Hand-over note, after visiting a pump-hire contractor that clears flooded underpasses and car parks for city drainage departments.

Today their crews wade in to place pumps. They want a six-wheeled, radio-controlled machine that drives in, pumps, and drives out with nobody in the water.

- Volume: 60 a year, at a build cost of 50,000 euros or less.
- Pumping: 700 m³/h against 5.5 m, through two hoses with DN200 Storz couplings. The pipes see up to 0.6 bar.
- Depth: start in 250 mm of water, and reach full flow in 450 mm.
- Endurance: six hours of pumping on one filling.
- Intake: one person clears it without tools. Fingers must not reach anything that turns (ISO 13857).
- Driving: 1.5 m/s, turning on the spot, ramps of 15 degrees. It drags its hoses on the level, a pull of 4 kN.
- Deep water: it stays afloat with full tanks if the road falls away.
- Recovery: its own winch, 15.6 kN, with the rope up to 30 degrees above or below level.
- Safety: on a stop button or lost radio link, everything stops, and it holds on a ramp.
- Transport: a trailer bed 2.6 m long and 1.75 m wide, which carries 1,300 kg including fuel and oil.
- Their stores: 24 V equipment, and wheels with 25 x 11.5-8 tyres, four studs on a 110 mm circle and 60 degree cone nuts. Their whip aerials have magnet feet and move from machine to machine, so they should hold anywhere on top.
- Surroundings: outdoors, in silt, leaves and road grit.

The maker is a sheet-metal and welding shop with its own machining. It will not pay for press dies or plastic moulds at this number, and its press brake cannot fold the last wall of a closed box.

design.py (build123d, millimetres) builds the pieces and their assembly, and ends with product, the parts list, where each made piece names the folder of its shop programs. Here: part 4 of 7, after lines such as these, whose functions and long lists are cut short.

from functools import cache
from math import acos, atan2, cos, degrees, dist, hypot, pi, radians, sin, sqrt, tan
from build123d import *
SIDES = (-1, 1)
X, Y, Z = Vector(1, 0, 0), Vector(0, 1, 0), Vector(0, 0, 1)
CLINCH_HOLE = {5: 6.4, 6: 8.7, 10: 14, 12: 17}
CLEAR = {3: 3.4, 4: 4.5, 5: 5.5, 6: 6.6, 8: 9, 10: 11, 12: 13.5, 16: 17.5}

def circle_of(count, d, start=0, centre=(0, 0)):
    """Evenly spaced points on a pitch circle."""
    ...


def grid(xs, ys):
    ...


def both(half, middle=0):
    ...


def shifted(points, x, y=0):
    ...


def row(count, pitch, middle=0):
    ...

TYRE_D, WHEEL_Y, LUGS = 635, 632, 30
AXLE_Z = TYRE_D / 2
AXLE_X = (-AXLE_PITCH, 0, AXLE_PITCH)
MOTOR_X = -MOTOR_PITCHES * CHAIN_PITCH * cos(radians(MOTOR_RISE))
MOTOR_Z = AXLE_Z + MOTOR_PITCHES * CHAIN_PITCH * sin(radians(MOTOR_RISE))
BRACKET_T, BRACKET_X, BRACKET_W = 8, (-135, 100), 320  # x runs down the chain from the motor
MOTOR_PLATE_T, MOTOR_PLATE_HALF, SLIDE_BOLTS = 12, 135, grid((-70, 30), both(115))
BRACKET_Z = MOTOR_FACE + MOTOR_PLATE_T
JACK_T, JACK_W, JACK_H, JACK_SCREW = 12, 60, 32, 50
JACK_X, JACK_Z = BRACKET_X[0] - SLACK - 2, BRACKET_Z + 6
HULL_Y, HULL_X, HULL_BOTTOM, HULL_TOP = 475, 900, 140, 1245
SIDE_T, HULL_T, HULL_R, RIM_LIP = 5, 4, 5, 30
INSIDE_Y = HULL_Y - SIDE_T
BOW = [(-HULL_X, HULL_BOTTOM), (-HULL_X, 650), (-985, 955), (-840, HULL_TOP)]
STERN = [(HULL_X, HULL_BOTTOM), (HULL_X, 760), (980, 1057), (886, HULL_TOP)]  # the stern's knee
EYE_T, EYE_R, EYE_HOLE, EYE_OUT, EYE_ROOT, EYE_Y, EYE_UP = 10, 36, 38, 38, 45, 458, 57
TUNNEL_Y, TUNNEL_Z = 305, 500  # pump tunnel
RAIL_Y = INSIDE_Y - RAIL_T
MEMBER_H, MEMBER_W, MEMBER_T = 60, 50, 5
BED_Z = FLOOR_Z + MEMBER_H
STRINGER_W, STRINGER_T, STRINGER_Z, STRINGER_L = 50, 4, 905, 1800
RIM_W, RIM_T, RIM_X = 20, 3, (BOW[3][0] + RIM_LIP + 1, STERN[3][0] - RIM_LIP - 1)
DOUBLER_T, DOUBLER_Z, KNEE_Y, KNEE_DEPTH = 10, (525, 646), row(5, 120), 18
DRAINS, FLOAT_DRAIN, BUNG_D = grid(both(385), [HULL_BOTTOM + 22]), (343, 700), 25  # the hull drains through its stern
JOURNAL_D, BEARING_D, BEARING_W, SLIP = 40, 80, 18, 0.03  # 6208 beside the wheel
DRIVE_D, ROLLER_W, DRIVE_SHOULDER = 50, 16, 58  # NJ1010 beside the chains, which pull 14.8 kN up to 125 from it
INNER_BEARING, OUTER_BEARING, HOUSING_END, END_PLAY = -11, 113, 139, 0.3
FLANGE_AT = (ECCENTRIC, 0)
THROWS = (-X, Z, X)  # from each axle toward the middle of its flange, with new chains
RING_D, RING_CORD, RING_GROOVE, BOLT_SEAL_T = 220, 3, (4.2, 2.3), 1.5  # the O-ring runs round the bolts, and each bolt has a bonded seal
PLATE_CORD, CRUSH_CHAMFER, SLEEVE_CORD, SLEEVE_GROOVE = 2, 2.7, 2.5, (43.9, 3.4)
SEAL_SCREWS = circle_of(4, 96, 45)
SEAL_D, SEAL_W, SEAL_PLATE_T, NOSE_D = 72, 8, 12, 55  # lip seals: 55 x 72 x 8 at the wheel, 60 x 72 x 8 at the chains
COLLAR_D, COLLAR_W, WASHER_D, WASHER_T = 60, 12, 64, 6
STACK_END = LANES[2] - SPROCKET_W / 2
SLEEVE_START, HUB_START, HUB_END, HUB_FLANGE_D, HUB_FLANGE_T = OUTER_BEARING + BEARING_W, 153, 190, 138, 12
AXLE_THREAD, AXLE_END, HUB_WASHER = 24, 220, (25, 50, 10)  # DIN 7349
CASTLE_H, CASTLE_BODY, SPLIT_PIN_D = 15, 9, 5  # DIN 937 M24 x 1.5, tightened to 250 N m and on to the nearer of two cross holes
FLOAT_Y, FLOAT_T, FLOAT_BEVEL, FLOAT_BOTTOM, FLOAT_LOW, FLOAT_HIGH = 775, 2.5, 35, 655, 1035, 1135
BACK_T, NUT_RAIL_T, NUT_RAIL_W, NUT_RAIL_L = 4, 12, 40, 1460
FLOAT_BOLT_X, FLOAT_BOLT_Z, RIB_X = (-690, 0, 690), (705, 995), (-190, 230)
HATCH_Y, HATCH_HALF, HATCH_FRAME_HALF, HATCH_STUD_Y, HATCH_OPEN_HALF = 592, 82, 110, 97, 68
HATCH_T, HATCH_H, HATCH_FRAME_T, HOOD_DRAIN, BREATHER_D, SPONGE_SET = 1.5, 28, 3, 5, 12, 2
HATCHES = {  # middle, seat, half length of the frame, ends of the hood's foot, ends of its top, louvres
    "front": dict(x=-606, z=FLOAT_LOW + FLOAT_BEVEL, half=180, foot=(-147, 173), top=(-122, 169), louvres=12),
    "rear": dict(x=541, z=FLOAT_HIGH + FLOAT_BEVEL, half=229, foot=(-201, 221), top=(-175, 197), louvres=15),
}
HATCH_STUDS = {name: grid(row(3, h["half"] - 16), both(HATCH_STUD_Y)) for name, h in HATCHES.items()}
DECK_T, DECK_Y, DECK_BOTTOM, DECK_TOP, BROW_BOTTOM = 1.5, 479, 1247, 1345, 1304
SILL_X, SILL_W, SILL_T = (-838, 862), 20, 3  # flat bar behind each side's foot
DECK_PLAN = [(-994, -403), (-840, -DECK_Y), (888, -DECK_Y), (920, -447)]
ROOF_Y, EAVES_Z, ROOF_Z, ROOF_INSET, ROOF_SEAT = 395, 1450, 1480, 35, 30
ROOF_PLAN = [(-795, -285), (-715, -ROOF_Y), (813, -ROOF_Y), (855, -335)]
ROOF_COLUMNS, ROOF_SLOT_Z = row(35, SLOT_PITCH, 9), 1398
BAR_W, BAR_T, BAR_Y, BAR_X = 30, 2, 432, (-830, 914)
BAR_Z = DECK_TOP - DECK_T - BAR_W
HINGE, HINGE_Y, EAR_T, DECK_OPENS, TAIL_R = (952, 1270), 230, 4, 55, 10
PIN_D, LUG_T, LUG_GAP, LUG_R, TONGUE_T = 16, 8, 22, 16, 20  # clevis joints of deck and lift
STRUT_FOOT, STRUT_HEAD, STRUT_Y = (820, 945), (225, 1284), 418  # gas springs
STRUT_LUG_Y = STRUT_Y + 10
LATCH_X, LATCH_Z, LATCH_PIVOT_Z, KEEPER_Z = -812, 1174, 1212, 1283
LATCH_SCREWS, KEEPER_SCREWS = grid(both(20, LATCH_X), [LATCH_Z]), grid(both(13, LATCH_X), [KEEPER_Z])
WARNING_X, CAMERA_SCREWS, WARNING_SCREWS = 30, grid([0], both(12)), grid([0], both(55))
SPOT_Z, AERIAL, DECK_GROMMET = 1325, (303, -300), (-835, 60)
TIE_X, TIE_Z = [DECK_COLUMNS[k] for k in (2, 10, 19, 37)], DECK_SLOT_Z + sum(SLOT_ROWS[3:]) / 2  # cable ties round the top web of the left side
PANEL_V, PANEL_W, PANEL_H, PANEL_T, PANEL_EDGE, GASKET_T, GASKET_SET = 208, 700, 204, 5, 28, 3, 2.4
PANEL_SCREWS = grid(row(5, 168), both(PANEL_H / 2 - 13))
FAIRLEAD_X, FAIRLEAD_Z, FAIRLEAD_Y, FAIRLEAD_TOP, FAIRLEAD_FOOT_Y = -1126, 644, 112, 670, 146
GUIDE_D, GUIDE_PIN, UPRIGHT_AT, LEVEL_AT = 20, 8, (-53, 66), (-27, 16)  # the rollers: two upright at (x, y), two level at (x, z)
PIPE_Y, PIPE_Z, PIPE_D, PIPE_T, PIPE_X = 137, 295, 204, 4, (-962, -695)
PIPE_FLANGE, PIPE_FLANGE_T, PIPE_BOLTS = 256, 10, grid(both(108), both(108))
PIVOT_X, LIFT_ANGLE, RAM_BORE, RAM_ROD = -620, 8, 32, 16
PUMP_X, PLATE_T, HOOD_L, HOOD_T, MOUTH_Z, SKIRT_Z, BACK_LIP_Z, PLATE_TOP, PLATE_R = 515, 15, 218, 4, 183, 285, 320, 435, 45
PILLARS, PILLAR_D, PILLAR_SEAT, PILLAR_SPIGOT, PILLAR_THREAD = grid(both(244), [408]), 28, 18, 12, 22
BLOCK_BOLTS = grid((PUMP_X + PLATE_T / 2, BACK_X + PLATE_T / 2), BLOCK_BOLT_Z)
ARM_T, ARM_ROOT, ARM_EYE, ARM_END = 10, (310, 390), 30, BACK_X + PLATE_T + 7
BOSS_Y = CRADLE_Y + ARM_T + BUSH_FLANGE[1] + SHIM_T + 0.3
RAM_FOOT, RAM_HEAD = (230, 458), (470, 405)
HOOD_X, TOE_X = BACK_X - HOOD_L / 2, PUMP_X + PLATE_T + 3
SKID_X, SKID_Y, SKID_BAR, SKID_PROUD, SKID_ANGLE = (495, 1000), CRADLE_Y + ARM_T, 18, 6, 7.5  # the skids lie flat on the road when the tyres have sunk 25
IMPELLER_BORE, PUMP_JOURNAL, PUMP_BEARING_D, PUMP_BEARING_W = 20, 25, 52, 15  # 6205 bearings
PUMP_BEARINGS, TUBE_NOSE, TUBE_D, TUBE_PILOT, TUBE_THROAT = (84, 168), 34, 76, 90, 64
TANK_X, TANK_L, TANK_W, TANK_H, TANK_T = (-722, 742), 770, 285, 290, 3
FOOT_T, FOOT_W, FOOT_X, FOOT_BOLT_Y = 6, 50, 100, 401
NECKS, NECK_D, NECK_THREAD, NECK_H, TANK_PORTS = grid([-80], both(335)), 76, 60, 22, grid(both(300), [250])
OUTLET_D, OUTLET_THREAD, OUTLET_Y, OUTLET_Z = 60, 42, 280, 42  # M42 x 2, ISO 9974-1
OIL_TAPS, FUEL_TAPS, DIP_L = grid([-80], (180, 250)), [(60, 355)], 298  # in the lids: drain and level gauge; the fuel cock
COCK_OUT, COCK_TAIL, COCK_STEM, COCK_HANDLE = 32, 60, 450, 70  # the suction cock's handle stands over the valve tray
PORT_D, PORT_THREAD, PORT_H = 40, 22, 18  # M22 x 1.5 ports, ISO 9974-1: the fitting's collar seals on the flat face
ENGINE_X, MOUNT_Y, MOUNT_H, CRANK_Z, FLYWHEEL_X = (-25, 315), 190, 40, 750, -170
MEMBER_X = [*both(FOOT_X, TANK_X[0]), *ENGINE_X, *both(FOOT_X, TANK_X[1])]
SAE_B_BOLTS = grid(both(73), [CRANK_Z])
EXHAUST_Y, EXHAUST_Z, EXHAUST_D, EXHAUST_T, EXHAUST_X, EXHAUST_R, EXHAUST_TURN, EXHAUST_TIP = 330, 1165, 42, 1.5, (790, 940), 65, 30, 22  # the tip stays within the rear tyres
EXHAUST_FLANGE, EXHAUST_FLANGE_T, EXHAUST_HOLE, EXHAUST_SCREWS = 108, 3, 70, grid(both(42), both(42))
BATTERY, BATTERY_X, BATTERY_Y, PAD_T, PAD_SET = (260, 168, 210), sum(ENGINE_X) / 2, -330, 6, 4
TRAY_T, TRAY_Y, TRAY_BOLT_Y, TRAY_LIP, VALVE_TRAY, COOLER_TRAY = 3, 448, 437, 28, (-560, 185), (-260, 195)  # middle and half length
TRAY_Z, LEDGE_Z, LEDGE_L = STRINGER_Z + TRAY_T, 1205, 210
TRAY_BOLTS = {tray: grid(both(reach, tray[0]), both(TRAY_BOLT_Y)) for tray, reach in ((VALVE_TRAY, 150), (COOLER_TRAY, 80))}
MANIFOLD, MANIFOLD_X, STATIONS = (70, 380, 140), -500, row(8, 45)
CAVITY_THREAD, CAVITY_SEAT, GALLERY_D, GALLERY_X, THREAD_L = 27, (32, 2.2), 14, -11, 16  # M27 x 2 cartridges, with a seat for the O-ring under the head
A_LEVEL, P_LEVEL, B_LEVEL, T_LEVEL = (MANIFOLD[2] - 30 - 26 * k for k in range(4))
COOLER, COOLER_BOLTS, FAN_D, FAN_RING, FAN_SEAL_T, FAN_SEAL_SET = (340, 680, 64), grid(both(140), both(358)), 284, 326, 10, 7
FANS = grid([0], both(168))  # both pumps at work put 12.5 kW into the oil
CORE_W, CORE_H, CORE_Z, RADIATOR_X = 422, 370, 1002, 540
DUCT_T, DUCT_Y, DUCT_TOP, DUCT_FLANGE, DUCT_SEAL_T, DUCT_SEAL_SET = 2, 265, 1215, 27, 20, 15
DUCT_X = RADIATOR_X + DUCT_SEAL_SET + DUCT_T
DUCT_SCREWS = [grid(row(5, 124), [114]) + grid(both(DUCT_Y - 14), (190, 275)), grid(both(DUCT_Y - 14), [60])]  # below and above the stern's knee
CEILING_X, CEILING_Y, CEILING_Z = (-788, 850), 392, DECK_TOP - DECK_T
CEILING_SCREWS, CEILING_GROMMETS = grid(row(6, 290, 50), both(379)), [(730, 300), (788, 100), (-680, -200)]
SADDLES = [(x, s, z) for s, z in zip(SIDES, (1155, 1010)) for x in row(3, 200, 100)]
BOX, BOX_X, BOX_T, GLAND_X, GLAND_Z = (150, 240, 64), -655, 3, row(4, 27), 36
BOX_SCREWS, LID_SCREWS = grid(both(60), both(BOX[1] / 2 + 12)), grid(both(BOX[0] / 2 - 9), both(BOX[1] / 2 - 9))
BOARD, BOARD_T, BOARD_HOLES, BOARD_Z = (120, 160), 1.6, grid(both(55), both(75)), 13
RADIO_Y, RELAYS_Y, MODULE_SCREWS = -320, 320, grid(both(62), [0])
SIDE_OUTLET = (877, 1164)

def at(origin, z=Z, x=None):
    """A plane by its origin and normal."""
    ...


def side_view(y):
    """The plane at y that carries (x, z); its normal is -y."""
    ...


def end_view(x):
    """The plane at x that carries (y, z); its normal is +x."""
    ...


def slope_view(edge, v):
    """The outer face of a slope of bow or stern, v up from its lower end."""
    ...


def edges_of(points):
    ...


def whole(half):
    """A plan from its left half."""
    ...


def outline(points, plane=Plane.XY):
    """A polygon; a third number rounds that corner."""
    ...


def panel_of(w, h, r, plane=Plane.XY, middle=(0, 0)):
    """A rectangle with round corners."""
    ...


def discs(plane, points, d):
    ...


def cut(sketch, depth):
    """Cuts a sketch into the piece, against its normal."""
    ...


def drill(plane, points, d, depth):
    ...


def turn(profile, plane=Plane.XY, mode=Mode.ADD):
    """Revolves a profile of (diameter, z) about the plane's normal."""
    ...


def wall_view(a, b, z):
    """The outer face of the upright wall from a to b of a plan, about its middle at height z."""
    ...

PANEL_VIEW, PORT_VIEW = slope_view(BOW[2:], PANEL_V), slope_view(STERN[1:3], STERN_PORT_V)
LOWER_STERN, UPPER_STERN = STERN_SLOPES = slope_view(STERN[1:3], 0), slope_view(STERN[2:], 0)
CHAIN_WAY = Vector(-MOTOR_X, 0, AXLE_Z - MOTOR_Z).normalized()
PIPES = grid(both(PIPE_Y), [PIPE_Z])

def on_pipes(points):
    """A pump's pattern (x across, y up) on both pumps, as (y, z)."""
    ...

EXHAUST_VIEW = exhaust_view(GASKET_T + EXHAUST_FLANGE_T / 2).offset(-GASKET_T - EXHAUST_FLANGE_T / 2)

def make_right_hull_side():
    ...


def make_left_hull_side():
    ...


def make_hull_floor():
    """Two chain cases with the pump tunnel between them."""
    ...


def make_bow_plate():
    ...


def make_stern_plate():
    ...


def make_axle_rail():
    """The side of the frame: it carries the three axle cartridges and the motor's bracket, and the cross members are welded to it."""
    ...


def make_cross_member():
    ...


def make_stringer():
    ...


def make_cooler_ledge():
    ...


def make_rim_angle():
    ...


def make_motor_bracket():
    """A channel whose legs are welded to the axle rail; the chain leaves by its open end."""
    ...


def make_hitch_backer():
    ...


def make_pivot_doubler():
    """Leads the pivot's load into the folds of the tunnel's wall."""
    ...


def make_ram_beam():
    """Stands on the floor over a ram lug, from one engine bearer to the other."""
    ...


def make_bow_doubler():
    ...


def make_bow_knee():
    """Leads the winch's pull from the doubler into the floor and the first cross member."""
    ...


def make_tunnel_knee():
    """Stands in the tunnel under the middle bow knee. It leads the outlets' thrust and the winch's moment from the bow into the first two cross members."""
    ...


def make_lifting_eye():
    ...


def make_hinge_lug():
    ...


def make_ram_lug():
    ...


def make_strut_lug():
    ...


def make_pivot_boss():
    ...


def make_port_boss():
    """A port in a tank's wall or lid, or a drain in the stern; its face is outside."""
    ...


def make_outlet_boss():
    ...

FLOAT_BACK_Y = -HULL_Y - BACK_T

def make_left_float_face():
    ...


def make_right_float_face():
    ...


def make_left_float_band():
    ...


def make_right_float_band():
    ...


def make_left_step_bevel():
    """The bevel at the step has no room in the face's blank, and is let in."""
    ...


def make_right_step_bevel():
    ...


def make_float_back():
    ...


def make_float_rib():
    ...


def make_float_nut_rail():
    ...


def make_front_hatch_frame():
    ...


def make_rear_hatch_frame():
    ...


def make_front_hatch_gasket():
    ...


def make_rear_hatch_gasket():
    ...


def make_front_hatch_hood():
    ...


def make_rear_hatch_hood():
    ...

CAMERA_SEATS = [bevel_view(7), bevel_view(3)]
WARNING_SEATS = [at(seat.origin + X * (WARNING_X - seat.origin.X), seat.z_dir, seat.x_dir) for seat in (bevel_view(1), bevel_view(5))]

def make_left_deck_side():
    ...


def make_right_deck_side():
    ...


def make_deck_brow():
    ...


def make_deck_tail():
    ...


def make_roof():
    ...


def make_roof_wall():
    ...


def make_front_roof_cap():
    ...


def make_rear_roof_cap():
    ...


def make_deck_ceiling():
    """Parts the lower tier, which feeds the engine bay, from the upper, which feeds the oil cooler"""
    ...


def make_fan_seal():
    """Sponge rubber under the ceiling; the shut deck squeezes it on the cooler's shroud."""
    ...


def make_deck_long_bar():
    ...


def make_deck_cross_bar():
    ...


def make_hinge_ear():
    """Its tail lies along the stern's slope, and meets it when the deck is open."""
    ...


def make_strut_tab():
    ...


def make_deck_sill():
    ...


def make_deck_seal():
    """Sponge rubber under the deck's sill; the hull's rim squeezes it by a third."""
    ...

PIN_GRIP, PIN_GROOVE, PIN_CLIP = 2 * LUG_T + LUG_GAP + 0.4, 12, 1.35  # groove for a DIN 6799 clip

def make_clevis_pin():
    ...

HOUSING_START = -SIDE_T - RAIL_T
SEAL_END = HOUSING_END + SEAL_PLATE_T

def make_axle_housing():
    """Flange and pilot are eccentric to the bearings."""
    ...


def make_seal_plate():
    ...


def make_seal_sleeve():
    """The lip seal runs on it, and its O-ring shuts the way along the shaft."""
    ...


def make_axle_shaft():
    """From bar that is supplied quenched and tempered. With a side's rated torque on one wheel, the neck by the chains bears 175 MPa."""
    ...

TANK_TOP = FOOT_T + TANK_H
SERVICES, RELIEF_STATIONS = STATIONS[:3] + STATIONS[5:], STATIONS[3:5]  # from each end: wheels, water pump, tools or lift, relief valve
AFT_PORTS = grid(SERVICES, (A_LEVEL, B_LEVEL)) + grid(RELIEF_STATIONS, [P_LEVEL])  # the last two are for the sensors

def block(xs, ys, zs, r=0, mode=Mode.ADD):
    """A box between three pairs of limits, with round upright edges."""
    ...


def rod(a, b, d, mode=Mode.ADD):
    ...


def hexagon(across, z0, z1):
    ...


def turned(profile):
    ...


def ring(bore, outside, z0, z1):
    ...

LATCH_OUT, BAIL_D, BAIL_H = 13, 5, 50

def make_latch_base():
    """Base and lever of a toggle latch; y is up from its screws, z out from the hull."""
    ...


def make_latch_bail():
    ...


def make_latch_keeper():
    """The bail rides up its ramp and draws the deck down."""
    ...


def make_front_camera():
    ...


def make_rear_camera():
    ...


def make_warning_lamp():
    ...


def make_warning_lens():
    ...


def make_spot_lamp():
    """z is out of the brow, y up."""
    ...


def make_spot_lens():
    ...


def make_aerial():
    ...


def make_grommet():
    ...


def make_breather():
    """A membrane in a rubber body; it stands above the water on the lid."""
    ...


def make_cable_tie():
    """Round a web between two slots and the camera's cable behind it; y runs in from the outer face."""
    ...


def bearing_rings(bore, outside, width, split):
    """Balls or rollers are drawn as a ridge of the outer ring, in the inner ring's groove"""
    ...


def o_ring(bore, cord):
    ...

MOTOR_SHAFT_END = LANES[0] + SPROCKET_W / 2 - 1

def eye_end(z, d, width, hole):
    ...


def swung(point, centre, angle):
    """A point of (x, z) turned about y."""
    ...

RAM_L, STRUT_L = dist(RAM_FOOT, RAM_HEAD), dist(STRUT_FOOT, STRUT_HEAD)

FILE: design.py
RAM_STROKE = round(dist(RAM_FOOT, swung(RAM_HEAD, (PIVOT_X, PIPE_Z), LIFT_ANGLE)) - RAM_L, 1)
STRUT_STROKE = round(dist(STRUT_FOOT, swung(STRUT_HEAD, HINGE, DECK_OPENS)) - STRUT_L, 1)


def barrel(outside, bore, rod_d, start, end, stroke, eye):
    """A cylinder along z from its eye; its piston stands 10 in from the foot."""
    with BuildPart() as tube:
        turn([(0, 0), (0.8 * eye[1], 0), (0.8 * eye[1], start), (outside, start, 2), (outside, end, 2), (rod_d + 0.1, end), (rod_d + 0.1, start + 30 + stroke), (bore + 0.1, start + 30 + stroke), (bore + 0.1, start + 10), (0, start + 10)])
        eye_end(0, *eye)
    return tube.part


def piston(bore, rod_d, start, length, eye):
    with BuildPart() as plunger:
        turn([(0, start + 10), (bore, start + 10), (bore, start + 30), (rod_d, start + 30), (rod_d, length - eye[0]), (0.8 * rod_d, length - eye[0]), (0.8 * rod_d, length), (0, length)])
        eye_end(length, *eye)
    return plunger.part


RAM_EYE, STRUT_EYE = (34, TONGUE_T, PIN_D + 0.1), (20, 11, 10.1)


def make_ram_barrel():
    with BuildPart() as tube:
        add(barrel(RAM_BORE + 10, RAM_BORE, RAM_ROD, 44, 180, RAM_STROKE, RAM_EYE))
        for s in SIDES:
            block(both(15), both(15, s * 33), (80, 150), 3)
    return tube.part


def make_engine():
    """Three-cylinder diesel with flywheel housing, pump plate, starter, alternator and fan."""
    foot = BED_Z + MOUNT_H
    with BuildPart() as engine:
        turn([(0, 0), (250, 0), (350, 40), (350, 100, 6), (0, 100)], at((FLYWHEEL_X, 0, CRANK_Z), X))
        block((-70, 375), both(125), (680, 1000), 14)
        block((20, 285), both(105), (578, 680), 30)
        block((-50, 350), both(105), (1000, 1085), 10)
        block((-30, 330), both(72), (1085, 1140), 30)
        rod((260, 0, 1140), (260, 0, 1160), 50)
        for x, y in grid(ENGINE_X, both(MOUNT_Y)):
            block(both(35, x), sorted((y * 0.58, y * 1.19)), (foot, foot + 10), 6)
            block(both(35, x), sorted((y * 0.58, y * 0.74)), (foot, 760))
        drill(Plane.XY.offset(foot + 10), grid(ENGINE_X, both(MOUNT_Y)), CLEAR[10], 10)
        rod((-75, 165, 810), (130, 165, 810), 90)
        rod((-20, 185, 868), (110, 185, 868), 50)
        rod((250, 180, 950), (375, 180, 950), 130)
        block((60, 280), (-185, -120), (830, 950), 12)
        rod((-10, -120, 780), (-10, -215, 780), 85)
        for x in row(3, 110, 150):
            rod((x, 100, 1045), (x, 150, 1045), 44)
            rod((x / 2 + 95, -155, 945), (x / 2 + 95, -155, 1010), 14)
        rod((15, 150, 1045), (285, 150, 1045), 56)
        block((0, 300), (-150, -100), (1015, 1075), 14)
        for z, d in ((CRANK_Z, 130), (1000, 100)):
            rod((370, 0, z), (402, 0, z), d)
        rod((400, 0, 1000), (450, 0, 1000), 90)
        with BuildSketch(at((424, 0, 1000), X, Y)):
            with PolarLocations(112, 7):
                Polygon((-80, -14), (70, -46), (75, 40), (-80, 14), align=None)
        extrude(amount=8)
        for y in both(95):
            block((370, RADIATOR_X - 10), both(15, y), (740, 770))
        rod((FLYWHEEL_X, 0, CRANK_Z), (FLYWHEEL_X + 12, 0, CRANK_Z), 101.6, Mode.SUBTRACT)  # SAE B pilot
        drill(at((FLYWHEEL_X, 0, 0), -X, -Y), SAE_B_BOLTS, 12, 26)
    return engine.part


def make_radiator():
    with BuildPart() as radiator:
        block((470, RADIATOR_X), both(235), (770, 1235), 2)
        block((415, 470), both(215), (790, 1215))
        rod((415, 0, 1000), (470, 0, 1000), 400, Mode.SUBTRACT)
        with BuildSketch(end_view(RADIATOR_X)):
            with Locations(*grid(row(18, 24), [CORE_Z])):
                Rectangle(14, CORE_H)
        extrude(amount=-70, mode=Mode.SUBTRACT)
        rod((505, 0, 1235), (505, 0, 1255), 50)
    return radiator.part


def make_duct_seal():
    """Drawn as it is sold; the radiator squeezes it by a quarter, and rocks against it."""
    face = end_view(DUCT_X - DUCT_T)
    with BuildPart() as seal:
        extrude(panel_of(CORE_W + 44, CORE_H + 44, 8, face, (0, CORE_Z)), amount=-DUCT_SEAL_T)
        cut(panel_of(CORE_W + 8, CORE_H + 8, 5, face, (0, CORE_Z)), DUCT_SEAL_T)
    return seal.part


SILENCER_X, SILENCER_Y, STUB_D, STUB_LAP, LAGGING_D = 20, 300, 48, 40, 76
BELLOWS_X = (560, EXHAUST_X[0] + STUB_LAP)


def make_silencer():
    """Lagged all over, like the pipes to and from it; its outlet is stayed to the radiator's frame."""
    end = BELLOWS_X[0] + STUB_LAP
    with BuildPart() as silencer:
        turn([(0, 0), (170, 0, 15), (170, 350, 15), (0, 350)], at((SILENCER_X, SILENCER_Y, EXHAUST_Z), X))
        rod((SILENCER_X + 330, EXHAUST_Y, EXHAUST_Z), (BELLOWS_X[0] - 34, EXHAUST_Y, EXHAUST_Z), LAGGING_D)
        rod((SILENCER_X + 330, EXHAUST_Y, EXHAUST_Z), (end, EXHAUST_Y, EXHAUST_Z), EXHAUST_D)
        rod((SILENCER_X + 330, EXHAUST_Y, EXHAUST_Z), (end, EXHAUST_Y, EXHAUST_Z), EXHAUST_D - 2 * EXHAUST_T, Mode.SUBTRACT)
        block((490, 520), (235, EXHAUST_Y - 22), both(3, EXHAUST_Z))
        rod((90, 222, 1045), (90, SILENCER_Y, EXHAUST_Z), 68)
        rod((90, 178, 1045), (90, 258, 1045), LAGGING_D)
    return silencer.part


def make_exhaust_bellows():
    """In its lagging; it takes up the engine's rocking."""
    (start, end), bore, socket = BELLOWS_X, EXHAUST_D - 2 * EXHAUST_T, EXHAUST_D + 0.1
    return turned([(socket, start), (STUB_D, start), (STUB_D, start + 34), (LAGGING_D, start + 34, 6), (LAGGING_D, end - 34, 6), (STUB_D, end - 34), (STUB_D, end),
                   (socket, end), (socket, end - STUB_LAP - 3), (bore, end - STUB_LAP - 3), (bore, start + STUB_LAP + 3), (socket, start + STUB_LAP + 3)])


def make_exhaust_clamp():
    """A stepped band, about an end of the bellows."""
    with BuildPart() as clamp:
        turn([(STUB_D, -30), (STUB_D + 3, -30), (STUB_D + 3, 2), (EXHAUST_D + 3, 5), (EXHAUST_D + 3, 30), (EXHAUST_D, 30), (EXHAUST_D, 3), (STUB_D, 0)])
        block(both(9), (STUB_D / 2 + 0.5, STUB_D / 2 + 18), (-28, 0), 2)
        rod((-22, STUB_D / 2 + 10, -14), (22, STUB_D / 2 + 10, -14), 10)
    return clamp.part


def make_air_cleaner():
    with BuildPart() as cleaner:
        turn([(0, 0), (165, 0, 10), (165, 70), (150, 70), (150, 320, 8), (0, 320)], at((-40, -270, 1160), X))
        rod((200, -270, 1160), (200, -270, 1020), 56)
        rod((200, -270, 1045), (200, -150, 1045), 48)
        turn([(0, 0), (50, 0), (50, 80), (100, 80), (100, 110, 14), (0, 110)], at((80, -270, 1200)))
    return cleaner.part


OIL_PORTS, OIL_PORT_TOP, SUCTION = (-275, -335), CRANK_Z + 85, (-375, 0, BED_Z + OUTLET_Z)


def make_oil_pump():
    with BuildPart() as pump:
        with BuildSketch(at((FLYWHEEL_X, 0, CRANK_Z), -X, Y)):
            SlotOverall(178, 40)
            Circle(62)
        extrude(amount=14)
        rod((FLYWHEEL_X, 0, CRANK_Z), (FLYWHEEL_X + 9, 0, CRANK_Z), 101.5)
        for x, w, h, length in ((FLYWHEEL_X - 14, 108, 130, 116), (FLYWHEEL_X - 130, 100, 120, 110)):
            extrude(panel_of(w, h, 22, at((x, 0, CRANK_Z), -X, Y)), amount=length)
        for x in OIL_PORTS:
            rod((x, 0, CRANK_Z), (x, 0, OIL_PORT_TOP), 28)
        rod((SUCTION[0] + 50, 0, CRANK_Z), (SUCTION[0] + 50, 0, SUCTION[2] - 24), 48)
        rod((SUCTION[0] + 50, 0, SUCTION[2]), SUCTION, 42)
        drill(end_view(FLYWHEEL_X), SAE_B_BOLTS, CLEAR[12], 14)
    return pump.part


def cartridge(steps, ports, coils):
    """z = 0 is the manifold's top; the nose steps down with its cavity, and has a neck at each port."""
    top, nose = coils[-1][1] + 11, []
    for k, ((d, depth), port) in enumerate(zip(steps, ports)):
        z = port - MANIFOLD[2]
        nose += [(d - 0.1, 1 - steps[k - 1][1] if k else 2 - THREAD_L), (d - 0.1, z + 5), (14, z + 5), (14, z - 5), (d - 0.1, z - 5), (d - 0.1, 1 - depth)]
    windings = [p for z0, z1 in coils for p in ((20, z0), (41, z0, 2), (41, z1, 2), (20, z1))]
    with BuildPart() as valve:
        turn([(0, nose[-1][1]), *nose[::-1], (CAVITY_THREAD, 2 - THREAD_L), (CAVITY_THREAD, 0), (36, 0), (36, 2), (20, 2), *windings, (20, top, 2), (0, top)])
        hexagon(32, 2, 10)
    return valve.part


UNION_L = 34


def port_stud(thread, across):
    """ISO 9974-2: a round collar with a rubber ring in its face, under the hexagon."""
    turn([(0, -12), (thread, -12, 1), (thread, 0), (across, 0), (across, 3), (0, 3)])
    hexagon(across, 3, 10)


def make_hose_union():
    with BuildPart() as fitting:
        port_stud(PORT_THREAD, 27)
        turn([(0, 10), (24, 10), (24, UNION_L, 1), (0, UNION_L)])
        drill(Plane.XY.offset(UNION_L), [(0, 0)], 13, UNION_L + 12)
    return fitting.part


def dip_tube(d, length):
    """A port stud, and the tube that hangs from it into a tank."""
    port_stud(PORT_THREAD, 27)
    rod((0, 0, -12), (0, 0, -length), d)


FUEL_TAIL = (45, 0, 24)


def make_fuel_cock():
    """On the tank's lid, with its lever at the side and its strainer on top; a leaking hose can't drain the tank."""
    with BuildPart() as cock:
        dip_tube(10, DIP_L - 10)
        turn([(0, 10), (26, 10), (26, 38), (46, 42), (46, 86, 5), (0, 86)])
        rod((0, 0, FUEL_TAIL[2]), FUEL_TAIL, 10)
        rod((0, 0, FUEL_TAIL[2]), (-30, 0, FUEL_TAIL[2]), 10)
        block((-32, -28), both(6), (FUEL_TAIL[2] - 6, 75))
    return cock.part


def make_suction_cock():
    """An angle cock on a swivel stud: y is up, and its tail points across the hull."""
    with BuildPart() as cock:
        port_stud(OUTLET_THREAD, 50)
        turn([(0, 10), (50, 10), (50, COCK_OUT + 26, 5), (0, COCK_OUT + 26)])
        rod((0, 0, COCK_OUT), (-COCK_TAIL, 0, COCK_OUT), 38)
        rod((0, 0, COCK_OUT), (0, 40, COCK_OUT), 22)
        rod((0, 0, COCK_OUT), (0, COCK_STEM, COCK_OUT), 10)
        block(both(6), both(6, COCK_STEM), both(COCK_HANDLE / 2, COCK_OUT), 3)
        rod((0, 0, -12), (0, 0, COCK_OUT + 17), 32, Mode.SUBTRACT)
        rod((0, 0, COCK_OUT), (-COCK_TAIL, 0, COCK_OUT), 31, Mode.SUBTRACT)
    return cock.part


GAUGE_D, GAUGE_H = 50, 36


def make_oil_level_gauge():
    with BuildPart() as gauge:
        dip_tube(16, DIP_L - 50)
        turn([(0, 10), (24, 10), (24, 14), (GAUGE_D, 14), (GAUGE_D, GAUGE_H, 2), (0, GAUGE_H)])
    return gauge.part


def make_drain_coupler():
    """The oil is drawn off through it from the tank's floor, so that none gets into the bilge."""
    with BuildPart() as coupler:
        dip_tube(16, DIP_L)
        turn([(0, 10), (24, 10), (24, 18), (32, 18), (32, 52, 2), (0, 52)])
        rod((0, 0, -DIP_L), (0, 0, 30), 13, Mode.SUBTRACT)
    return coupler.part


REGULATOR_L = 70


def make_flow_regulator():
    with BuildPart() as regulator:
        port_stud(PORT_THREAD, 27)
        turn([(0, 10), (26, 10), (26, REGULATOR_L - 16, 2), (14, REGULATOR_L - 16), (14, REGULATOR_L, 1), (0, REGULATOR_L)])
        drill(Plane.XY.offset(REGULATOR_L), [(0, 0)], 6, REGULATOR_L + 12)
    return regulator.part


def screw_plug(thread, across):
    with BuildPart() as plug:
        port_stud(thread, across)
    return plug.part


SENSOR_L = 55


def make_oil_sensor():
    with BuildPart() as sensor:
        port_stud(PORT_THREAD, 27)
        turn([(0, 10), (22, 10), (22, SENSOR_L - 12, 2), (12, SENSOR_L - 12), (12, SENSOR_L), (0, SENSOR_L)])
    return sensor.part


ELBOW_UP, ELBOW_DROP, ELBOW_OUT = 40, 30, 40


def make_bulkhead_elbow():
    """z = 0 is the tunnel's roof; the lower leg points along x."""
    with BuildPart() as elbow:
        turn([(0, -ELBOW_DROP - 13), (26, -ELBOW_DROP - 13, 3), (26, 0), (PORT_THREAD, 0), (PORT_THREAD, ELBOW_UP, 1), (0, ELBOW_UP)])
        hexagon(27, -9, 0)
        rod((0, 0, -ELBOW_DROP), (ELBOW_OUT, 0, -ELBOW_DROP), 22)
    return elbow.part


def neck_part(head):
    """Something that screws into a tank's neck."""
    return turned([(0, -16), (NECK_THREAD, -16, 1), (NECK_THREAD, 0), *head])


SPIGOT_H = 50


def make_fill_spigot():
    with BuildPart() as spigot:
        add(neck_part([(72, 0), (72, 12, 2), (38, 12), (38, SPIGOT_H, 1), (0, SPIGOT_H)]))
        drill(Plane.XY.offset(SPIGOT_H), [(0, 0)], 32, SPIGOT_H + 16)
    return spigot.part


def make_return_filter():
    with BuildPart() as housing:
        add(neck_part([(84, 0), (84, 70), (90, 70), (90, 92, 6), (0, 92)]))
        rod((0, 0, -16), (0, 0, -200), 54)
        rod((0, 0, 50), (0, 62, 50), 30)
    return housing.part


COOLER_PORTS = [(-110, y, -30) for y in both(225)]


def make_oil_cooler():
    """Lies flat; its two guarded fans blow down through it."""
    (w, length, h), top = COOLER, CEILING_Z - DECK_T - FAN_SEAL_SET - LEDGE_Z - TRAY_T
    with BuildPart() as cooler:
        block(both(w / 2), both(length / 2), (0, h), 5)
        for x, y in COOLER_BOLTS:
            block(both(16, x), both(20, y - y / abs(y) * 6), (0, 4), 4)
        for fan in FANS:
            axis = at((*fan, 0), Z, X)
            with BuildSketch(axis.offset(h)):
                with Locations(*grid(row(13, 22), [0])):
                    Rectangle(12, 280)
                Circle(FAN_D / 2 - 2, mode=Mode.INTERSECT)
            extrude(amount=-h, mode=Mode.SUBTRACT)
            turn([(FAN_D, h), (FAN_D + 8, h), (FAN_D + 8, top - 6), (FAN_RING + 4, top - 6), (FAN_RING + 4, top), (FAN_D, top)], axis)
            rod((*fan, h + 6), (*fan, top), 100)
            for x, y in circle_of(6, FAN_D + 4, 0, fan):
                rod((*fan, top - 5), (x, y, top - 5), 6)
            for d in row(8, 20, 192):
                turn([(d - 2, top - 4), (d + 2, top - 4), (d + 2, top - 1), (d - 2, top - 1)], axis)
        for port in COOLER_PORTS:
            rod((*port[:2], 0), port, 30)
        drill(Plane.XY.offset(4), COOLER_BOLTS, CLEAR[8], 4)
    return cooler.part


TERMINALS = grid(both(95), [50])


def make_battery():
    with BuildPart() as battery:
        Box(*BATTERY, align=(Align.CENTER, Align.CENTER, Align.MIN))
        fillet(battery.edges(), 6)
        extrude(discs(Plane.XY.offset(BATTERY[2]), TERMINALS, 18), amount=18)
    return battery.part


FUSE_H = 38


def make_terminal_fuse():
    """Under its insulating cover, clamped on the battery's post."""
    with BuildPart() as fuse:
        block(both(17), both(17), (0, FUSE_H), 5)
        rod((0, 0, 0), (0, 0, 18), 18, Mode.SUBTRACT)
    return fuse.part


def make_loom_saddle():
    """With its tie; z runs out from the wall."""
    with BuildPart() as saddle:
        block(both(12), both(28), (0, 3), 3)
        extrude(panel_of(46, 42, 8, end_view(0), (0, 23)), amount=4, both=True)
        cut(panel_of(42, 32, 6, end_view(4), (0, 26)), 8)
    return saddle.part


def make_drain_bung():
    """Drawn tight: it swells behind the sheet."""
    return turned([(0, -4), (BUNG_D + 9, -4, 2), (BUNG_D + 9, 0), (BUNG_D, 0), (BUNG_D, FLOAT_T), (BUNG_D + 2, FLOAT_T), (BUNG_D + 2, FLOAT_T + 4), (BUNG_D - 2, 18), (0, 18)])


def make_control_box():
    (w, length, h), wall = BOX, BOX_T
    with BuildPart() as box:
        block(both(w / 2), both(length / 2), (0, h), 8)
        block(both(w / 2), both(length / 2 + 22), (0, wall), 8)
        block(both(w / 2 - wall), both(length / 2 - wall), (wall, h), 5, Mode.SUBTRACT)
        extrude(discs(Plane.XY, LID_SCREWS, 14), amount=h)
        extrude(discs(Plane.XY, BOARD_HOLES, 7), amount=BOARD_Z)
        drill(Plane.XY.offset(h), LID_SCREWS, 4, 14)
        drill(Plane.XY.offset(BOARD_Z), BOARD_HOLES, 3, 9)
        drill(Plane.XY.offset(wall), BOX_SCREWS, CLEAR[5], wall)
        drill(side_view(-length / 2), grid(GLAND_X, [GLAND_Z]), 16, length)
    return box.part


def make_control_box_lid():
    with BuildPart() as lid:
        block(both(BOX[0] / 2), both(BOX[1] / 2), (0, 4), 8)
        drill(Plane.XY.offset(4), LID_SCREWS, CLEAR[4], 4)
    return lid.part


def module(height):
    """A sealed unit with two ears."""
    with BuildPart() as unit:
        block(both(50), both(55), (0, height), 8)
        block(both(72), both(14), (0, BOX_T), 6)
        drill(Plane.XY.offset(BOX_T), MODULE_SCREWS, CLEAR[5], BOX_T)
    return unit.part


def make_cable_gland():
    with BuildPart() as gland:
        turn([(10, -8), (16, -8), (16, 0), (15.2, 0), (15.2, 5.5), (21.2, 5.5), (21.2, 20), (15.2, 25), (10, 25)])
        hexagon(19, 0, 3.5)
        drill(Plane.XY.offset(25), [(0, 0)], 10, 33)
    return gland.part


def make_floor_gland():
    return turned([(9, -24), (PORT_THREAD, -24, 1), (PORT_THREAD, 0), (30, 0), (30, 5), (24, 5), (24, 20, 3), (9, 20)])


def make_bilge_pump():
    with BuildPart() as pump:
        turn([(0, 0), (76, 0), (76, 25), (62, 30), (62, 105, 8), (0, 105)])
        rod((0, 0, 105), (0, 0, 130), 19)
    return pump.part


# Standard fasteners: across flats (button heads: diameter), head height
HEX_HEAD = {5: (8, 3.5), 6: (10, 4), 8: (13, 5.3), 10: (16, 6.4), 12: (18, 7.5)}
LOCK_NUT = {5: (8, 4.7, 6.2), 6: (10, 5.2, 7), 8: (13, 6.8, 9.2), 10: (16, 8.4, 11.4), 12: (18, 10.8, 14.4), 16: (24, 14.8, 19.6)}
BUTTON_HEAD = {3: (5.7, 1.65, 2), 4: (7.6, 2.2, 2.5), 5: (9.5, 2.75, 3), 6: (10.5, 3.3, 4)}


def shank(d, length):
    turn([(0, -length), (d, -length, min(0.6, 0.12 * d)), (d, 0), (0, 0)])


def bevelled_hexagon(across, h):
    hexagon(across, 0, h)
    turn([(0, 0), (1.2 * across, 0, 0.1 * across), (1.2 * across, h, 0.1 * across), (0, h)], mode=Mode.INTERSECT)


@cache
def bolt(d, length):
    with BuildPart() as part:
        bevelled_hexagon(*HEX_HEAD[d])
        shank(d, length)
    return part.part


def socket(across, top, depth):
    cut(outline(circle_of(6, across / cos(pi / 6)), Plane.XY.offset(top)), depth)


@cache
def cap_screw(d, length):
    head, key = {4: (7, 3), 6: (10, 5), 8: (13, 6), 10: (16, 8)}[d]
    with BuildPart() as part:
        turn([(0, 0), (head, 0), (head, d, 0.1 * d), (0, d)])
        shank(d, length)
        socket(key, d, 0.55 * d)
    return part.part


@cache
def button_screw(d, length):
    head, h, key = BUTTON_HEAD[d]
    with BuildPart() as part:
        turn([(0, 0), (head, 0), (head, 0.15 * h), (0.9 * head, 0.4 * h), (0.5 * head, h), (0, h)])
        shank(d, length)
        socket(key, h, 0.6 * h)
    return part.part


@cache
def lock_nut(d):
    across, h, top = LOCK_NUT[d]
    with BuildPart() as part:
        bevelled_hexagon(across, h)
        turn([(0, h), (0.94 * across, h), (0.8 * across, top), (0, top)])
        drill(Plane.XY.offset(top), [(0, 0)], d, top)
    return part.part


def plain_nut(d):
    across, h, _ = LOCK_NUT[d]
    with BuildPart() as part:
        bevelled_hexagon(across, h)
        drill(Plane.XY.offset(h), [(0, 0)], d, h)
    return part.part


def bulkhead_nut(stem, across):
    with BuildPart() as nut:
        hexagon(across, 0, 8)
        drill(Plane.XY.offset(8), [(0, 0)], stem, 8)
    return nut.part


def make_castle_nut():
    with BuildPart() as nut:
        bevelled_hexagon(36, CASTLE_BODY)
        rod((0, 0, CASTLE_BODY), (0, 0, CASTLE_H), 34)
        drill(Plane.XY.offset(CASTLE_H), [(0, 0)], AXLE_THREAD, CASTLE_H)
        with BuildSketch(Plane.XY.offset(CASTLE_H)):
            with PolarLocations(15, 6):
                Rectangle(10, 5.5)
        extrude(amount=CASTLE_BODY - CASTLE_H, mode=Mode.SUBTRACT)
    return nut.part


def make_split_pin():
    """As fitted: its eye is tapped home in the nut's slot, and its legs are spread behind the nut."""
    eye = (0, 20.6)
    with BuildPart() as pin:
        turn([(0, -19), (4.6, -19), (4.6, 18), (0, 18)])
        extrude(discs(end_view(0), [eye], 9.2), amount=2, both=True)
        drill(end_view(2), [eye], 4, 4)
        extrude(outline([(-2, -18), (2, -18), (9, -21), (8, -23), (0, -19), (-8, -23), (-9, -21)], end_view(0)), amount=1.5, both=True)
    return pin.part

def make_wing_nut():
    with BuildPart() as nut:
        turn([(0, 0), (10, 0), (8, 6.5), (0, 6.5)])
        for s in SIDES:
            extrude(outline([(s * 3, 2.3), (s * 4.6, 2.3), (s * 9.7, 6.4), (s * 12.5, 11.5), (s * 8.5, 13), (s * 3, 6.5)], side_view(1)), amount=2)
        drill(Plane.XY.offset(13), [(0, 0)], 5, 13)
    return nut.part


def make_e_clip():
    with BuildPart() as clip:
        turn([(PIN_GROOVE, 0), (23, 0), (23, 1.3), (PIN_GROOVE, 1.3)])
        extrude(outline([(0, -5.2), (3, -5.2), (12, -8), (12, 8), (3, 5.2), (0, 5.2)]), amount=1.3, mode=Mode.SUBTRACT)
    return clip.part


def make_shoulder_screw():
    with BuildPart() as screw:
        turn([(0, -11), (8, -11, 0.6), (8, 0), (10, 0), (10, 12), (16, 12), (16, 19, 0.8), (0, 19)])
        socket(5, 19, 4)
    return screw.part


# ---------------------------------------------------------------- Places


def on(origin, z=Z, x=None):
    return at(origin, z, x).location


def spots(frames, points, z=0, way=1):
    """Places at points on each frame, z above it; way -1 turns them over."""
    frames = frames if isinstance(frames, list) else [frames]
    return [(f.location if isinstance(f, Plane) else f) * Pos(*p, z) * Rot(90 - 90 * way, 0, 0) for f in frames for p in points]


def along(frames, z=0, way=1):
    return spots(frames, [(0, 0)], z, way)


def outward(s, y, points, way=1):
    """Places at points of (x, z) on the side s, facing out or, with way -1, in."""
    return [on((x, s * y, z), s * way * Y, -s * way * X) for x, z in points]


def turned_to(s):
    """As drawn on the left, turned round on the right."""
    return Rot(0, 0, 90 + 90 * s)


def aimed(foot, head, y):
    return on((foot[0], y, foot[1]), (head[0] - foot[0], 0, head[1] - foot[1]), (head[1] - foot[1], 0, foot[0] - head[0]))


AXLES = [on((x, s * HULL_Y, AXLE_Z), s * Y, Z) for s in SIDES for x in AXLE_X]
HOUSINGS = [on((x, s * HULL_Y, AXLE_Z), s * Y, way) for s in SIDES for x, way in zip(AXLE_X, THROWS)]
WHEELS = along(AXLES, WHEEL_Y - HULL_Y)
MOTORS = [on((MOTOR_X, s * HULL_Y, MOTOR_Z), s * Y, CHAIN_WAY) for s in SIDES]
MOTOR_CASES = [m * Rot(0, 0, -90 * s) for m, s in zip(MOTORS, SIDES)]  # square to the chain, and so are shaft and sprocket
JACKS = [motor * on((JACK_X - JACK_T, 0, JACK_Z), -X, Y) for motor in MOTORS]
GEARED = [(1,), (0, 1, 2), (2,)] * 2  # the lanes in which each axle has a sprocket
PUMPS = [on((PUMP_X, y, z), X, Y) for y, z in PIPES]
PILLAR_MOUTHS = [p for s in SIDES for p in spots(end_view(HOOD_X), PILLARS, s * (HOOD_L / 2 + PLATE_T), s)]
BLOCK_SPOTS = [p for s in SIDES for p in outward(s, SKID_Y + ARM_T, BLOCK_BOLTS)]
PIVOTS = [on((PIVOT_X, s * BOSS_Y, PIPE_Z), -s * Y, X) for s in SIDES]
TANKS = [Pos(x, 0, BED_Z) * turned_to(s) for x, s in zip(TANK_X, SIDES)]
TANK_MOUTHS = [p for tank in TANKS for p in spots(tank * end_view(TANK_W / 2).location, TANK_PORTS)]
TANK_OUTLETS = [p for tank in TANKS for p in spots(tank * end_view(TANK_W / 2).location, [(OUTLET_Y, OUTLET_Z)])]
TANK_NECKS = spots(TANKS, NECKS, TANK_TOP)
TANK_TAPS = spots(TANKS[0], OIL_TAPS, TANK_TOP) + spots(TANKS[1], FUEL_TAPS, TANK_TOP)
DRAIN_MOUTHS = spots(end_view(HULL_X), DRAINS)
HATCH_SEATS = {name: [Pos(h["x"], s * HATCH_Y, h["z"] + SPONGE_SET) for s in SIDES] for name, h in HATCHES.items()}
HATCH_SPOTS = [p for name in HATCHES for p in spots(HATCH_SEATS[name], HATCH_STUDS[name])]
PANEL = PANEL_VIEW.offset(GASKET_SET + PANEL_T)
TRAY_TOP = Plane.XY.offset(TRAY_Z)
MANIFOLD_PLACE, BOX_PLACE, BATTERY_PLACE = Pos(MANIFOLD_X, 0, TRAY_Z), Pos(BOX_X, 0, TRAY_Z), Pos(BATTERY_X, BATTERY_Y, BED_Z)
MANIFOLD_FACE, LIFT_STATION = MANIFOLD_PLACE * end_view(MANIFOLD[0] / 2).location, SERVICES[3]
SERVICE_PORTS, LIFT_PORTS = (spots(MANIFOLD_FACE, grid(ys, (A_LEVEL, B_LEVEL))) for ys in ([y for y in SERVICES if y != LIFT_STATION], [LIFT_STATION]))
GALLERY_PORTS = [on((MANIFOLD_X + GALLERY_X, s * MANIFOLD[1] / 2, TRAY_Z + z), s * Y, X) for z in (P_LEVEL, T_LEVEL) for s in SIDES]
PIN_HALF = LUG_T + LUG_GAP / 2
PINS = [*outward(-1, PIN_HALF, (RAM_FOOT, RAM_HEAD)), *(p for s in SIDES for p in outward(s, HINGE_Y + PIN_HALF, [HINGE]))]
STRUTS = [aimed(STRUT_FOOT, STRUT_HEAD, s * STRUT_Y) for s in SIDES]
SPOT = on((DECK_PLAN[0][0], 0, SPOT_Z), -X, -Y)
FAIRLEAD = Pos(FAIRLEAD_X, 0, FAIRLEAD_Z)
HOOK = (FAIRLEAD_X + LEVEL_AT[0], 0, FAIRLEAD_Z)
GLANDS = [on((BOX_X + x, s * BOX[1] / 2, TRAY_Z + GLAND_Z), s * Y, X) for s in SIDES for x in GLAND_X]
MOUNTS = grid(ENGINE_X, both(MOUNT_Y))
TANK_BOLTS = grid([x for middle in TANK_X for x in both(FOOT_X, middle)], both(FOOT_BOLT_Y))
BATTERY_BOLTS = grid(ENGINE_X, [BATTERY_Y])
FLOAT_BOLTS = [p for s in SIDES for p in outward(s, INSIDE_Y, grid(FLOAT_BOLT_X, FLOAT_BOLT_Z), -1)]
RAM = aimed(RAM_FOOT, RAM_HEAD, 0)
DUCT_SPOTS = [p for face, screws in zip(STERN_SLOPES, DUCT_SCREWS) for p in spots(face, screws)]
TRAY_SPOTS = spots(Plane.XY, TRAY_BOLTS[VALVE_TRAY], STRINGER_Z) + spots(Plane.XY, TRAY_BOLTS[COOLER_TRAY], LEDGE_Z)
COOLER_PLACE = Pos(COOLER_TRAY[0], 0, LEDGE_Z + TRAY_T)
SIDE_FACE = at((SIDE_OUTLET[0], -HULL_Y, SIDE_OUTLET[1]), -Y, X)
SENSOR_PORTS = spots(MANIFOLD_FACE, AFT_PORTS[-2:])
EXHAUST_AXIS = at((0, EXHAUST_Y, EXHAUST_Z), X, Y)

if __name__ == "__main__":
    def copies(part, places):
        return [place * part for place in places]

    here = [Location()]
    axle_rings, pump_rings = bearing_rings(JOURNAL_D, BEARING_D, BEARING_W, 56), bearing_rings(PUMP_JOURNAL, PUMP_BEARING_D, PUMP_BEARING_W, 33.6)
    roller_rings = bearing_rings(DRIVE_D, BEARING_D, ROLLER_W, 62)
    pump_bearings = [p for pump in PUMPS for z in PUMP_BEARINGS for p in along(pump, z)]
    stack_ends = along(AXLES, STACK_END, -1) + along(MOTORS, MOTOR_SHAFT_END + 1)
    clinch_nut = lambda d, body, h: turned([(d, -0.9), (CLINCH_HOLE[d], -0.9), (CLINCH_HOLE[d], 0), (body, 0), (body, h), (d, h)])
    bolt_seal = lambda d: ring(d + 0.7, d + 6, 0, BOLT_SEAL_T)
    washer = lambda bore, outside, t: ring(bore, outside, 0, t)
    lip_seal = lambda bore, outside, w: turned([(bore, -w), (bore, 2 - w), (bore + 5, -w / 2), (bore, -2), (bore, 0), (outside, 0), (outside, -w)])

    assembly = Compound(children=[
        *copies(make_hull_floor(), here),  # Hull floor
        *copies(make_left_hull_side(), [Pos(0, -HULL_Y, 0)]),  # Left hull side
        *copies(make_right_hull_side(), [Pos(0, INSIDE_Y, 0)]),  # Right hull side
        *copies(make_bow_plate(), here),  # Bow plate
        *copies(make_stern_plate(), here),  # Stern plate
        *copies(make_axle_rail(), [Pos(0, y, 0) for y in (-INSIDE_Y, RAIL_Y)]),  # Axle rail
        *copies(make_cross_member(), [Pos(x, 0, BED_Z - MEMBER_H / 2) for x in MEMBER_X]),  # Cross member
        *copies(make_stringer(), [Pos(0, s * INSIDE_Y, STRINGER_Z) * turned_to(s) for s in SIDES]),  # Stringer
        *copies(make_cooler_ledge(), [Pos(COOLER_TRAY[0], s * INSIDE_Y, LEDGE_Z) * turned_to(s) for s in SIDES]),  # Cooler ledge
        *copies(make_rim_angle(), [Pos(sum(RIM_X) / 2, s * INSIDE_Y, HULL_TOP) * turned_to(s) for s in SIDES]),  # Rim angle
        *copies(make_motor_bracket(), along(MOTORS, BRACKET_Z)),  # Motor bracket
        *copies(clinch_nut(12, 20.6, 8.5), spots(MOTORS, SLIDE_BOLTS, BRACKET_Z + BRACKET_T)),  # Bracket clinch nut
        *copies(make_bow_doubler(), [Pos(HULL_T - HULL_X, 0, 0)]),  # Bow doubler
        *copies(make_bow_knee(), [Pos(0, y, 0) for y in KNEE_Y]),  # Bow knee
        *copies(make_hitch_backer(), [Pos(HULL_T - HULL_X, 0, 0)]),  # Hitch backer
        *copies(make_tunnel_knee(), here),  # Tunnel knee
        *copies(make_pivot_doubler(), [Pos(0, y, 0) for y in (-TUNNEL_Y, TUNNEL_Y - DOUBLER_T)]),  # Pivot doubler
        *copies(make_ram_beam(), [Pos(0, y, 0) for y in both(PIN_HALF - LUG_T / 2)]),  # Ram beam
        *copies(make_lifting_eye(), [p * Rot(0, 0, 90) for p in spots([slope_view(end[2:], EYE_UP) for end in (BOW, STERN)], grid(both(EYE_Y), [0]))]),  # Lifting eye
        *copies(make_hinge_lug(), [Pos(0, y, 0) for s in SIDES for y in both(PIN_HALF - LUG_T / 2, s * HINGE_Y)]),  # Hinge lug
        *copies(make_ram_lug(), [Pos(0, y, 0) for y in both(PIN_HALF - LUG_T / 2)]),  # Ram lug
        *copies(make_strut_lug(), [Pos(0, y, 0) for y in both(STRUT_LUG_Y)]),  # Strut lug
        *copies(make_pivot_boss(), PIVOTS),  # Pivot boss
        *copies(make_port_boss(), DRAIN_MOUTHS + TANK_MOUTHS + TANK_TAPS),  # Port boss
        *copies(make_outlet_boss(), TANK_OUTLETS),  # Outlet boss
        *copies(make_loom_saddle(), [p for x, s, z in SADDLES for p in outward(s, INSIDE_Y, [(x, z)], -1)]),  # Loom saddle
        *copies(clinch_nut(5, 8.7, 2), [p for s in SIDES for p in outward(s, INSIDE_Y, LATCH_SCREWS, -1)]),  # Latch clinch nut
        *copies(clinch_nut(6, 11, 4), spots(PANEL_VIEW, PANEL_SCREWS, -HULL_T, -1)),  # Panel clinch nut
        *copies(clinch_nut(10, 17.4, 6.7), spots(Plane.XY, TANK_BOLTS + BATTERY_BOLTS + MOUNTS, BED_Z - MEMBER_T, -1)),  # Bed clinch nut
        *copies(clinch_nut(10, 17.4, 6.7), spots(end_view(HULL_T - HULL_X), on_pipes(PIPE_BOLTS))),  # Bow clinch nut
        *copies(clinch_nut(6, 11, 4), spots(EXHAUST_VIEW, EXHAUST_SCREWS, -HULL_T, -1)),  # Exhaust clinch nut

        *copies(make_left_float_face(), here),  # Left float face
        *copies(make_right_float_face(), here),  # Right float face
        *copies(make_left_float_band(), here),  # Left float band
        *copies(make_right_float_band(), here),  # Right float band
        *copies(make_left_step_bevel(), here),  # Left step bevel
        *copies(make_right_step_bevel(), here),  # Right step bevel
        *copies(make_float_back(), [Pos(0, y, 0) for y in (FLOAT_BACK_Y, HULL_Y)]),  # Float back
        *copies(make_float_rib(), [Pos(x, 0, 0) * turned_to(-s) for s in SIDES for x in RIB_X]),  # Float rib
        *copies(make_float_nut_rail(), [Pos(0, s * (NUT_RAIL_T / 2 - FLOAT_BACK_Y), z) for s in SIDES for z in FLOAT_BOLT_Z]),  # Float nut rail
        *copies(bolt_seal(10), FLOAT_BOLTS),  # Float bolt seal
        *copies(bolt(10, 25), along(FLOAT_BOLTS, BOLT_SEAL_T)),  # Float bolt, thread lock
        *copies(make_drain_bung(), spots(Plane.XY, grid(FLOAT_DRAIN[:1], both(FLOAT_DRAIN[1])), FLOAT_BOTTOM)),  # Drain bung
        *copies(make_front_hatch_frame(), HATCH_SEATS["front"]),  # Front hatch frame
        *copies(make_rear_hatch_frame(), HATCH_SEATS["rear"]),  # Rear hatch frame
        *copies(make_front_hatch_gasket(), along(HATCH_SEATS["front"], (GASKET_T - SPONGE_SET) / 2)),  # Front hatch gasket
        *copies(make_rear_hatch_gasket(), along(HATCH_SEATS["rear"], (GASKET_T - SPONGE_SET) / 2)),  # Rear hatch gasket
        *copies(make_breather(), along(HATCH_SEATS["front"] + HATCH_SEATS["rear"])),  # Breather
        *copies(make_front_hatch_hood(), along(HATCH_SEATS["front"], HATCH_FRAME_T)),  # Front hatch hood
        *copies(make_rear_hatch_hood(), along(HATCH_SEATS["rear"], HATCH_FRAME_T)),  # Rear hatch hood
        *copies(turned([(0, 0), (5, 0), (5, 16, 0.6), (0, 16)]), along(HATCH_SPOTS, -SPONGE_SET - FLOAT_T)),  # Hatch stud
        *copies(make_wing_nut(), along(HATCH_SPOTS, HATCH_FRAME_T)),  # Wing nut

        *copies(make_left_deck_side(), here),  # Left deck side
        *copies(make_right_deck_side(), here),  # Right deck side
        *copies(make_deck_brow(), here),  # Deck brow
        *copies(make_deck_tail(), here),  # Deck tail
        *copies(make_roof(), here),  # Roof
        *copies(make_roof_wall(), [Pos(0, y, 0) for y in (0, 2 * ROOF_Y - DECK_T)]),  # Roof wall
        *copies(make_front_roof_cap(), here),  # Front roof cap
        *copies(make_rear_roof_cap(), here),  # Rear roof cap
        *copies(make_deck_ceiling(), here),  # Deck ceiling
        *copies(make_fan_seal(), spots(Plane.XY, shifted(FANS, COOLER_TRAY[0]), CEILING_Z - DECK_T)),  # Fan seal
        *copies(make_cable_tie(), [Pos(x, -DECK_Y, TIE_Z) for x in TIE_X]),  # Cable tie
        *copies(clinch_nut(5, 8.7, 2), spots(Plane.XY, CEILING_SCREWS, DECK_TOP)),  # Ceiling clinch nut
        *copies(button_screw(5, 12), spots(Plane.XY, CEILING_SCREWS, CEILING_Z - DECK_T, -1)),  # Ceiling screw, thread lock
        *copies(make_deck_long_bar(), [Pos(sum(BAR_X) / 2, y, BAR_Z + BAR_W / 2) for y in both(BAR_Y)]),  # Deck long bar
        *copies(make_deck_cross_bar(), [Pos(x, 0, BAR_Z + BAR_W / 2) * Rot(0, 0, 90) for x in (BAR_X[0] + 24, DECK_PLAN[3][0] - DECK_T - BAR_W / 2)]),  # Deck cross bar
        *copies(make_hinge_ear(), [Pos(0, y, 0) for s in SIDES for y in both(TONGUE_T / 2 - EAR_T / 2, s * HINGE_Y)]),  # Hinge ear
        *copies(make_strut_tab(), [Pos(0, y, 0) for y in both(STRUT_LUG_Y)]),  # Strut tab
        *copies(make_deck_sill(), [Pos(0, y, DECK_BOTTOM + SILL_T / 2) for y in both(DECK_Y - DECK_T - SILL_W / 2)]),  # Deck sill
        *copies(make_deck_seal(), [Pos(sum(RIM_X) / 2, y, DECK_BOTTOM - GASKET_T) for y in both(INSIDE_Y - RIM_T)]),  # Deck seal
        *copies(make_clevis_pin(), PINS),  # Clevis pin
        *copies(make_e_clip(), along(PINS, -PIN_GRIP - PIN_CLIP)),  # Pin clip
        *copies(barrel(22, 18, 10, 30, 410, STRUT_STROKE, STRUT_EYE), STRUTS),  # Gas spring tube
        *copies(piston(18, 10, 30, STRUT_L, STRUT_EYE), STRUTS),  # Gas spring rod
        *copies(make_shoulder_screw(), [p for s in SIDES for p in outward(s, STRUT_LUG_Y - LUG_T / 2, (STRUT_FOOT, STRUT_HEAD), -1)]),  # Shoulder screw, thread lock
        *copies(make_latch_base(), [p for s in SIDES for p in outward(s, HULL_Y, [(LATCH_X, LATCH_Z)])]),  # Toggle latch
        *copies(make_latch_bail(), [p for s in SIDES for p in outward(s, HULL_Y + LATCH_OUT, [(LATCH_X, LATCH_PIVOT_Z)])]),  # Latch bail
        *copies(make_latch_keeper(), [p for s in SIDES for p in outward(s, DECK_Y, [(LATCH_X, KEEPER_Z)])]),  # Latch keeper
        *copies(button_screw(5, 12), [p for y, points in ((HULL_Y, LATCH_SCREWS), (DECK_Y, KEEPER_SCREWS)) for s in SIDES for p in outward(s, y + 2.5, points)]),  # Latch screw, thread lock
        *copies(lock_nut(5), [p for s in SIDES for p in outward(s, DECK_Y - DECK_T, KEEPER_SCREWS, -1)]),  # Keeper nut
        *copies(make_front_camera(), along(CAMERA_SEATS[0])),  # Front camera
        *copies(make_rear_camera(), along(CAMERA_SEATS[1])),  # Rear camera
        *copies(make_warning_lamp(), along(WARNING_SEATS)),  # Warning lamp
        *copies(make_warning_lens(), along(WARNING_SEATS)),  # Warning lens
        *copies(button_screw(5, 12), spots(CAMERA_SEATS, CAMERA_SCREWS, -DECK_T, -1) + spots(WARNING_SEATS, WARNING_SCREWS, -DECK_T, -1)),  # Roof screw, thread lock
        *copies(make_spot_lamp(), [SPOT]),  # Spot lamp
        *copies(make_spot_lens(), [SPOT]),  # Spot lens
        *copies(lock_nut(8), along(SPOT, -DECK_T, -1)),  # Spot lamp nut
        *copies(make_aerial(), [Pos(*AERIAL, ROOF_Z)]),  # Aerial
        *copies(make_grommet(), [Pos(*DECK_GROMMET, DECK_TOP), wall_view(*edges_of(whole(ROOF_PLAN))[3], ROOF_SLOT_Z).location, *spots(Plane.XY, CEILING_GROMMETS, CEILING_Z - DECK_T, -1)]),  # Grommet

        *copies(make_axle_housing(), HOUSINGS),  # Axle housing
        *copies(make_axle_shaft(), AXLES),  # Axle shaft
        *copies(roller_rings[0], along(AXLES, INNER_BEARING)),  # Roller bearing inner ring
        *copies(roller_rings[1], along(AXLES, INNER_BEARING)),  # Roller bearing outer ring
        *copies(axle_rings[0], along(AXLES, OUTER_BEARING)),  # Axle bearing inner ring
        *copies(axle_rings[1], along(AXLES, OUTER_BEARING)),  # Axle bearing outer ring
        *copies(make_seal_sleeve(), AXLES),  # Seal sleeve
        *copies(o_ring(JOURNAL_D, SLEEVE_CORD), along(AXLES, SLEEVE_START + SLEEVE_GROOVE[1] / 2)),  # Sleeve O-ring
        *copies(o_ring(BEARING_D, PLATE_CORD), along(AXLES, HOUSING_END - 0.4 * PLATE_CORD)),  # Seal plate O-ring
        *copies(make_seal_plate(), AXLES),  # Seal plate
        *copies(lip_seal(NOSE_D, SEAL_D, SEAL_W), along(AXLES, SEAL_END)),  # Lip seal
        *copies(lip_seal(COLLAR_D, SEAL_D, SEAL_W), along(AXLES, HOUSING_START, -1)),  # Inner lip seal
        *copies(cap_screw(6, 25), spots(AXLES, SEAL_SCREWS, SEAL_END)),  # Seal plate screw, thread lock
        *copies(o_ring(RING_D, RING_CORD), spots(HOUSINGS, [FLANGE_AT], RING_GROOVE[1] / 2)),  # Housing O-ring
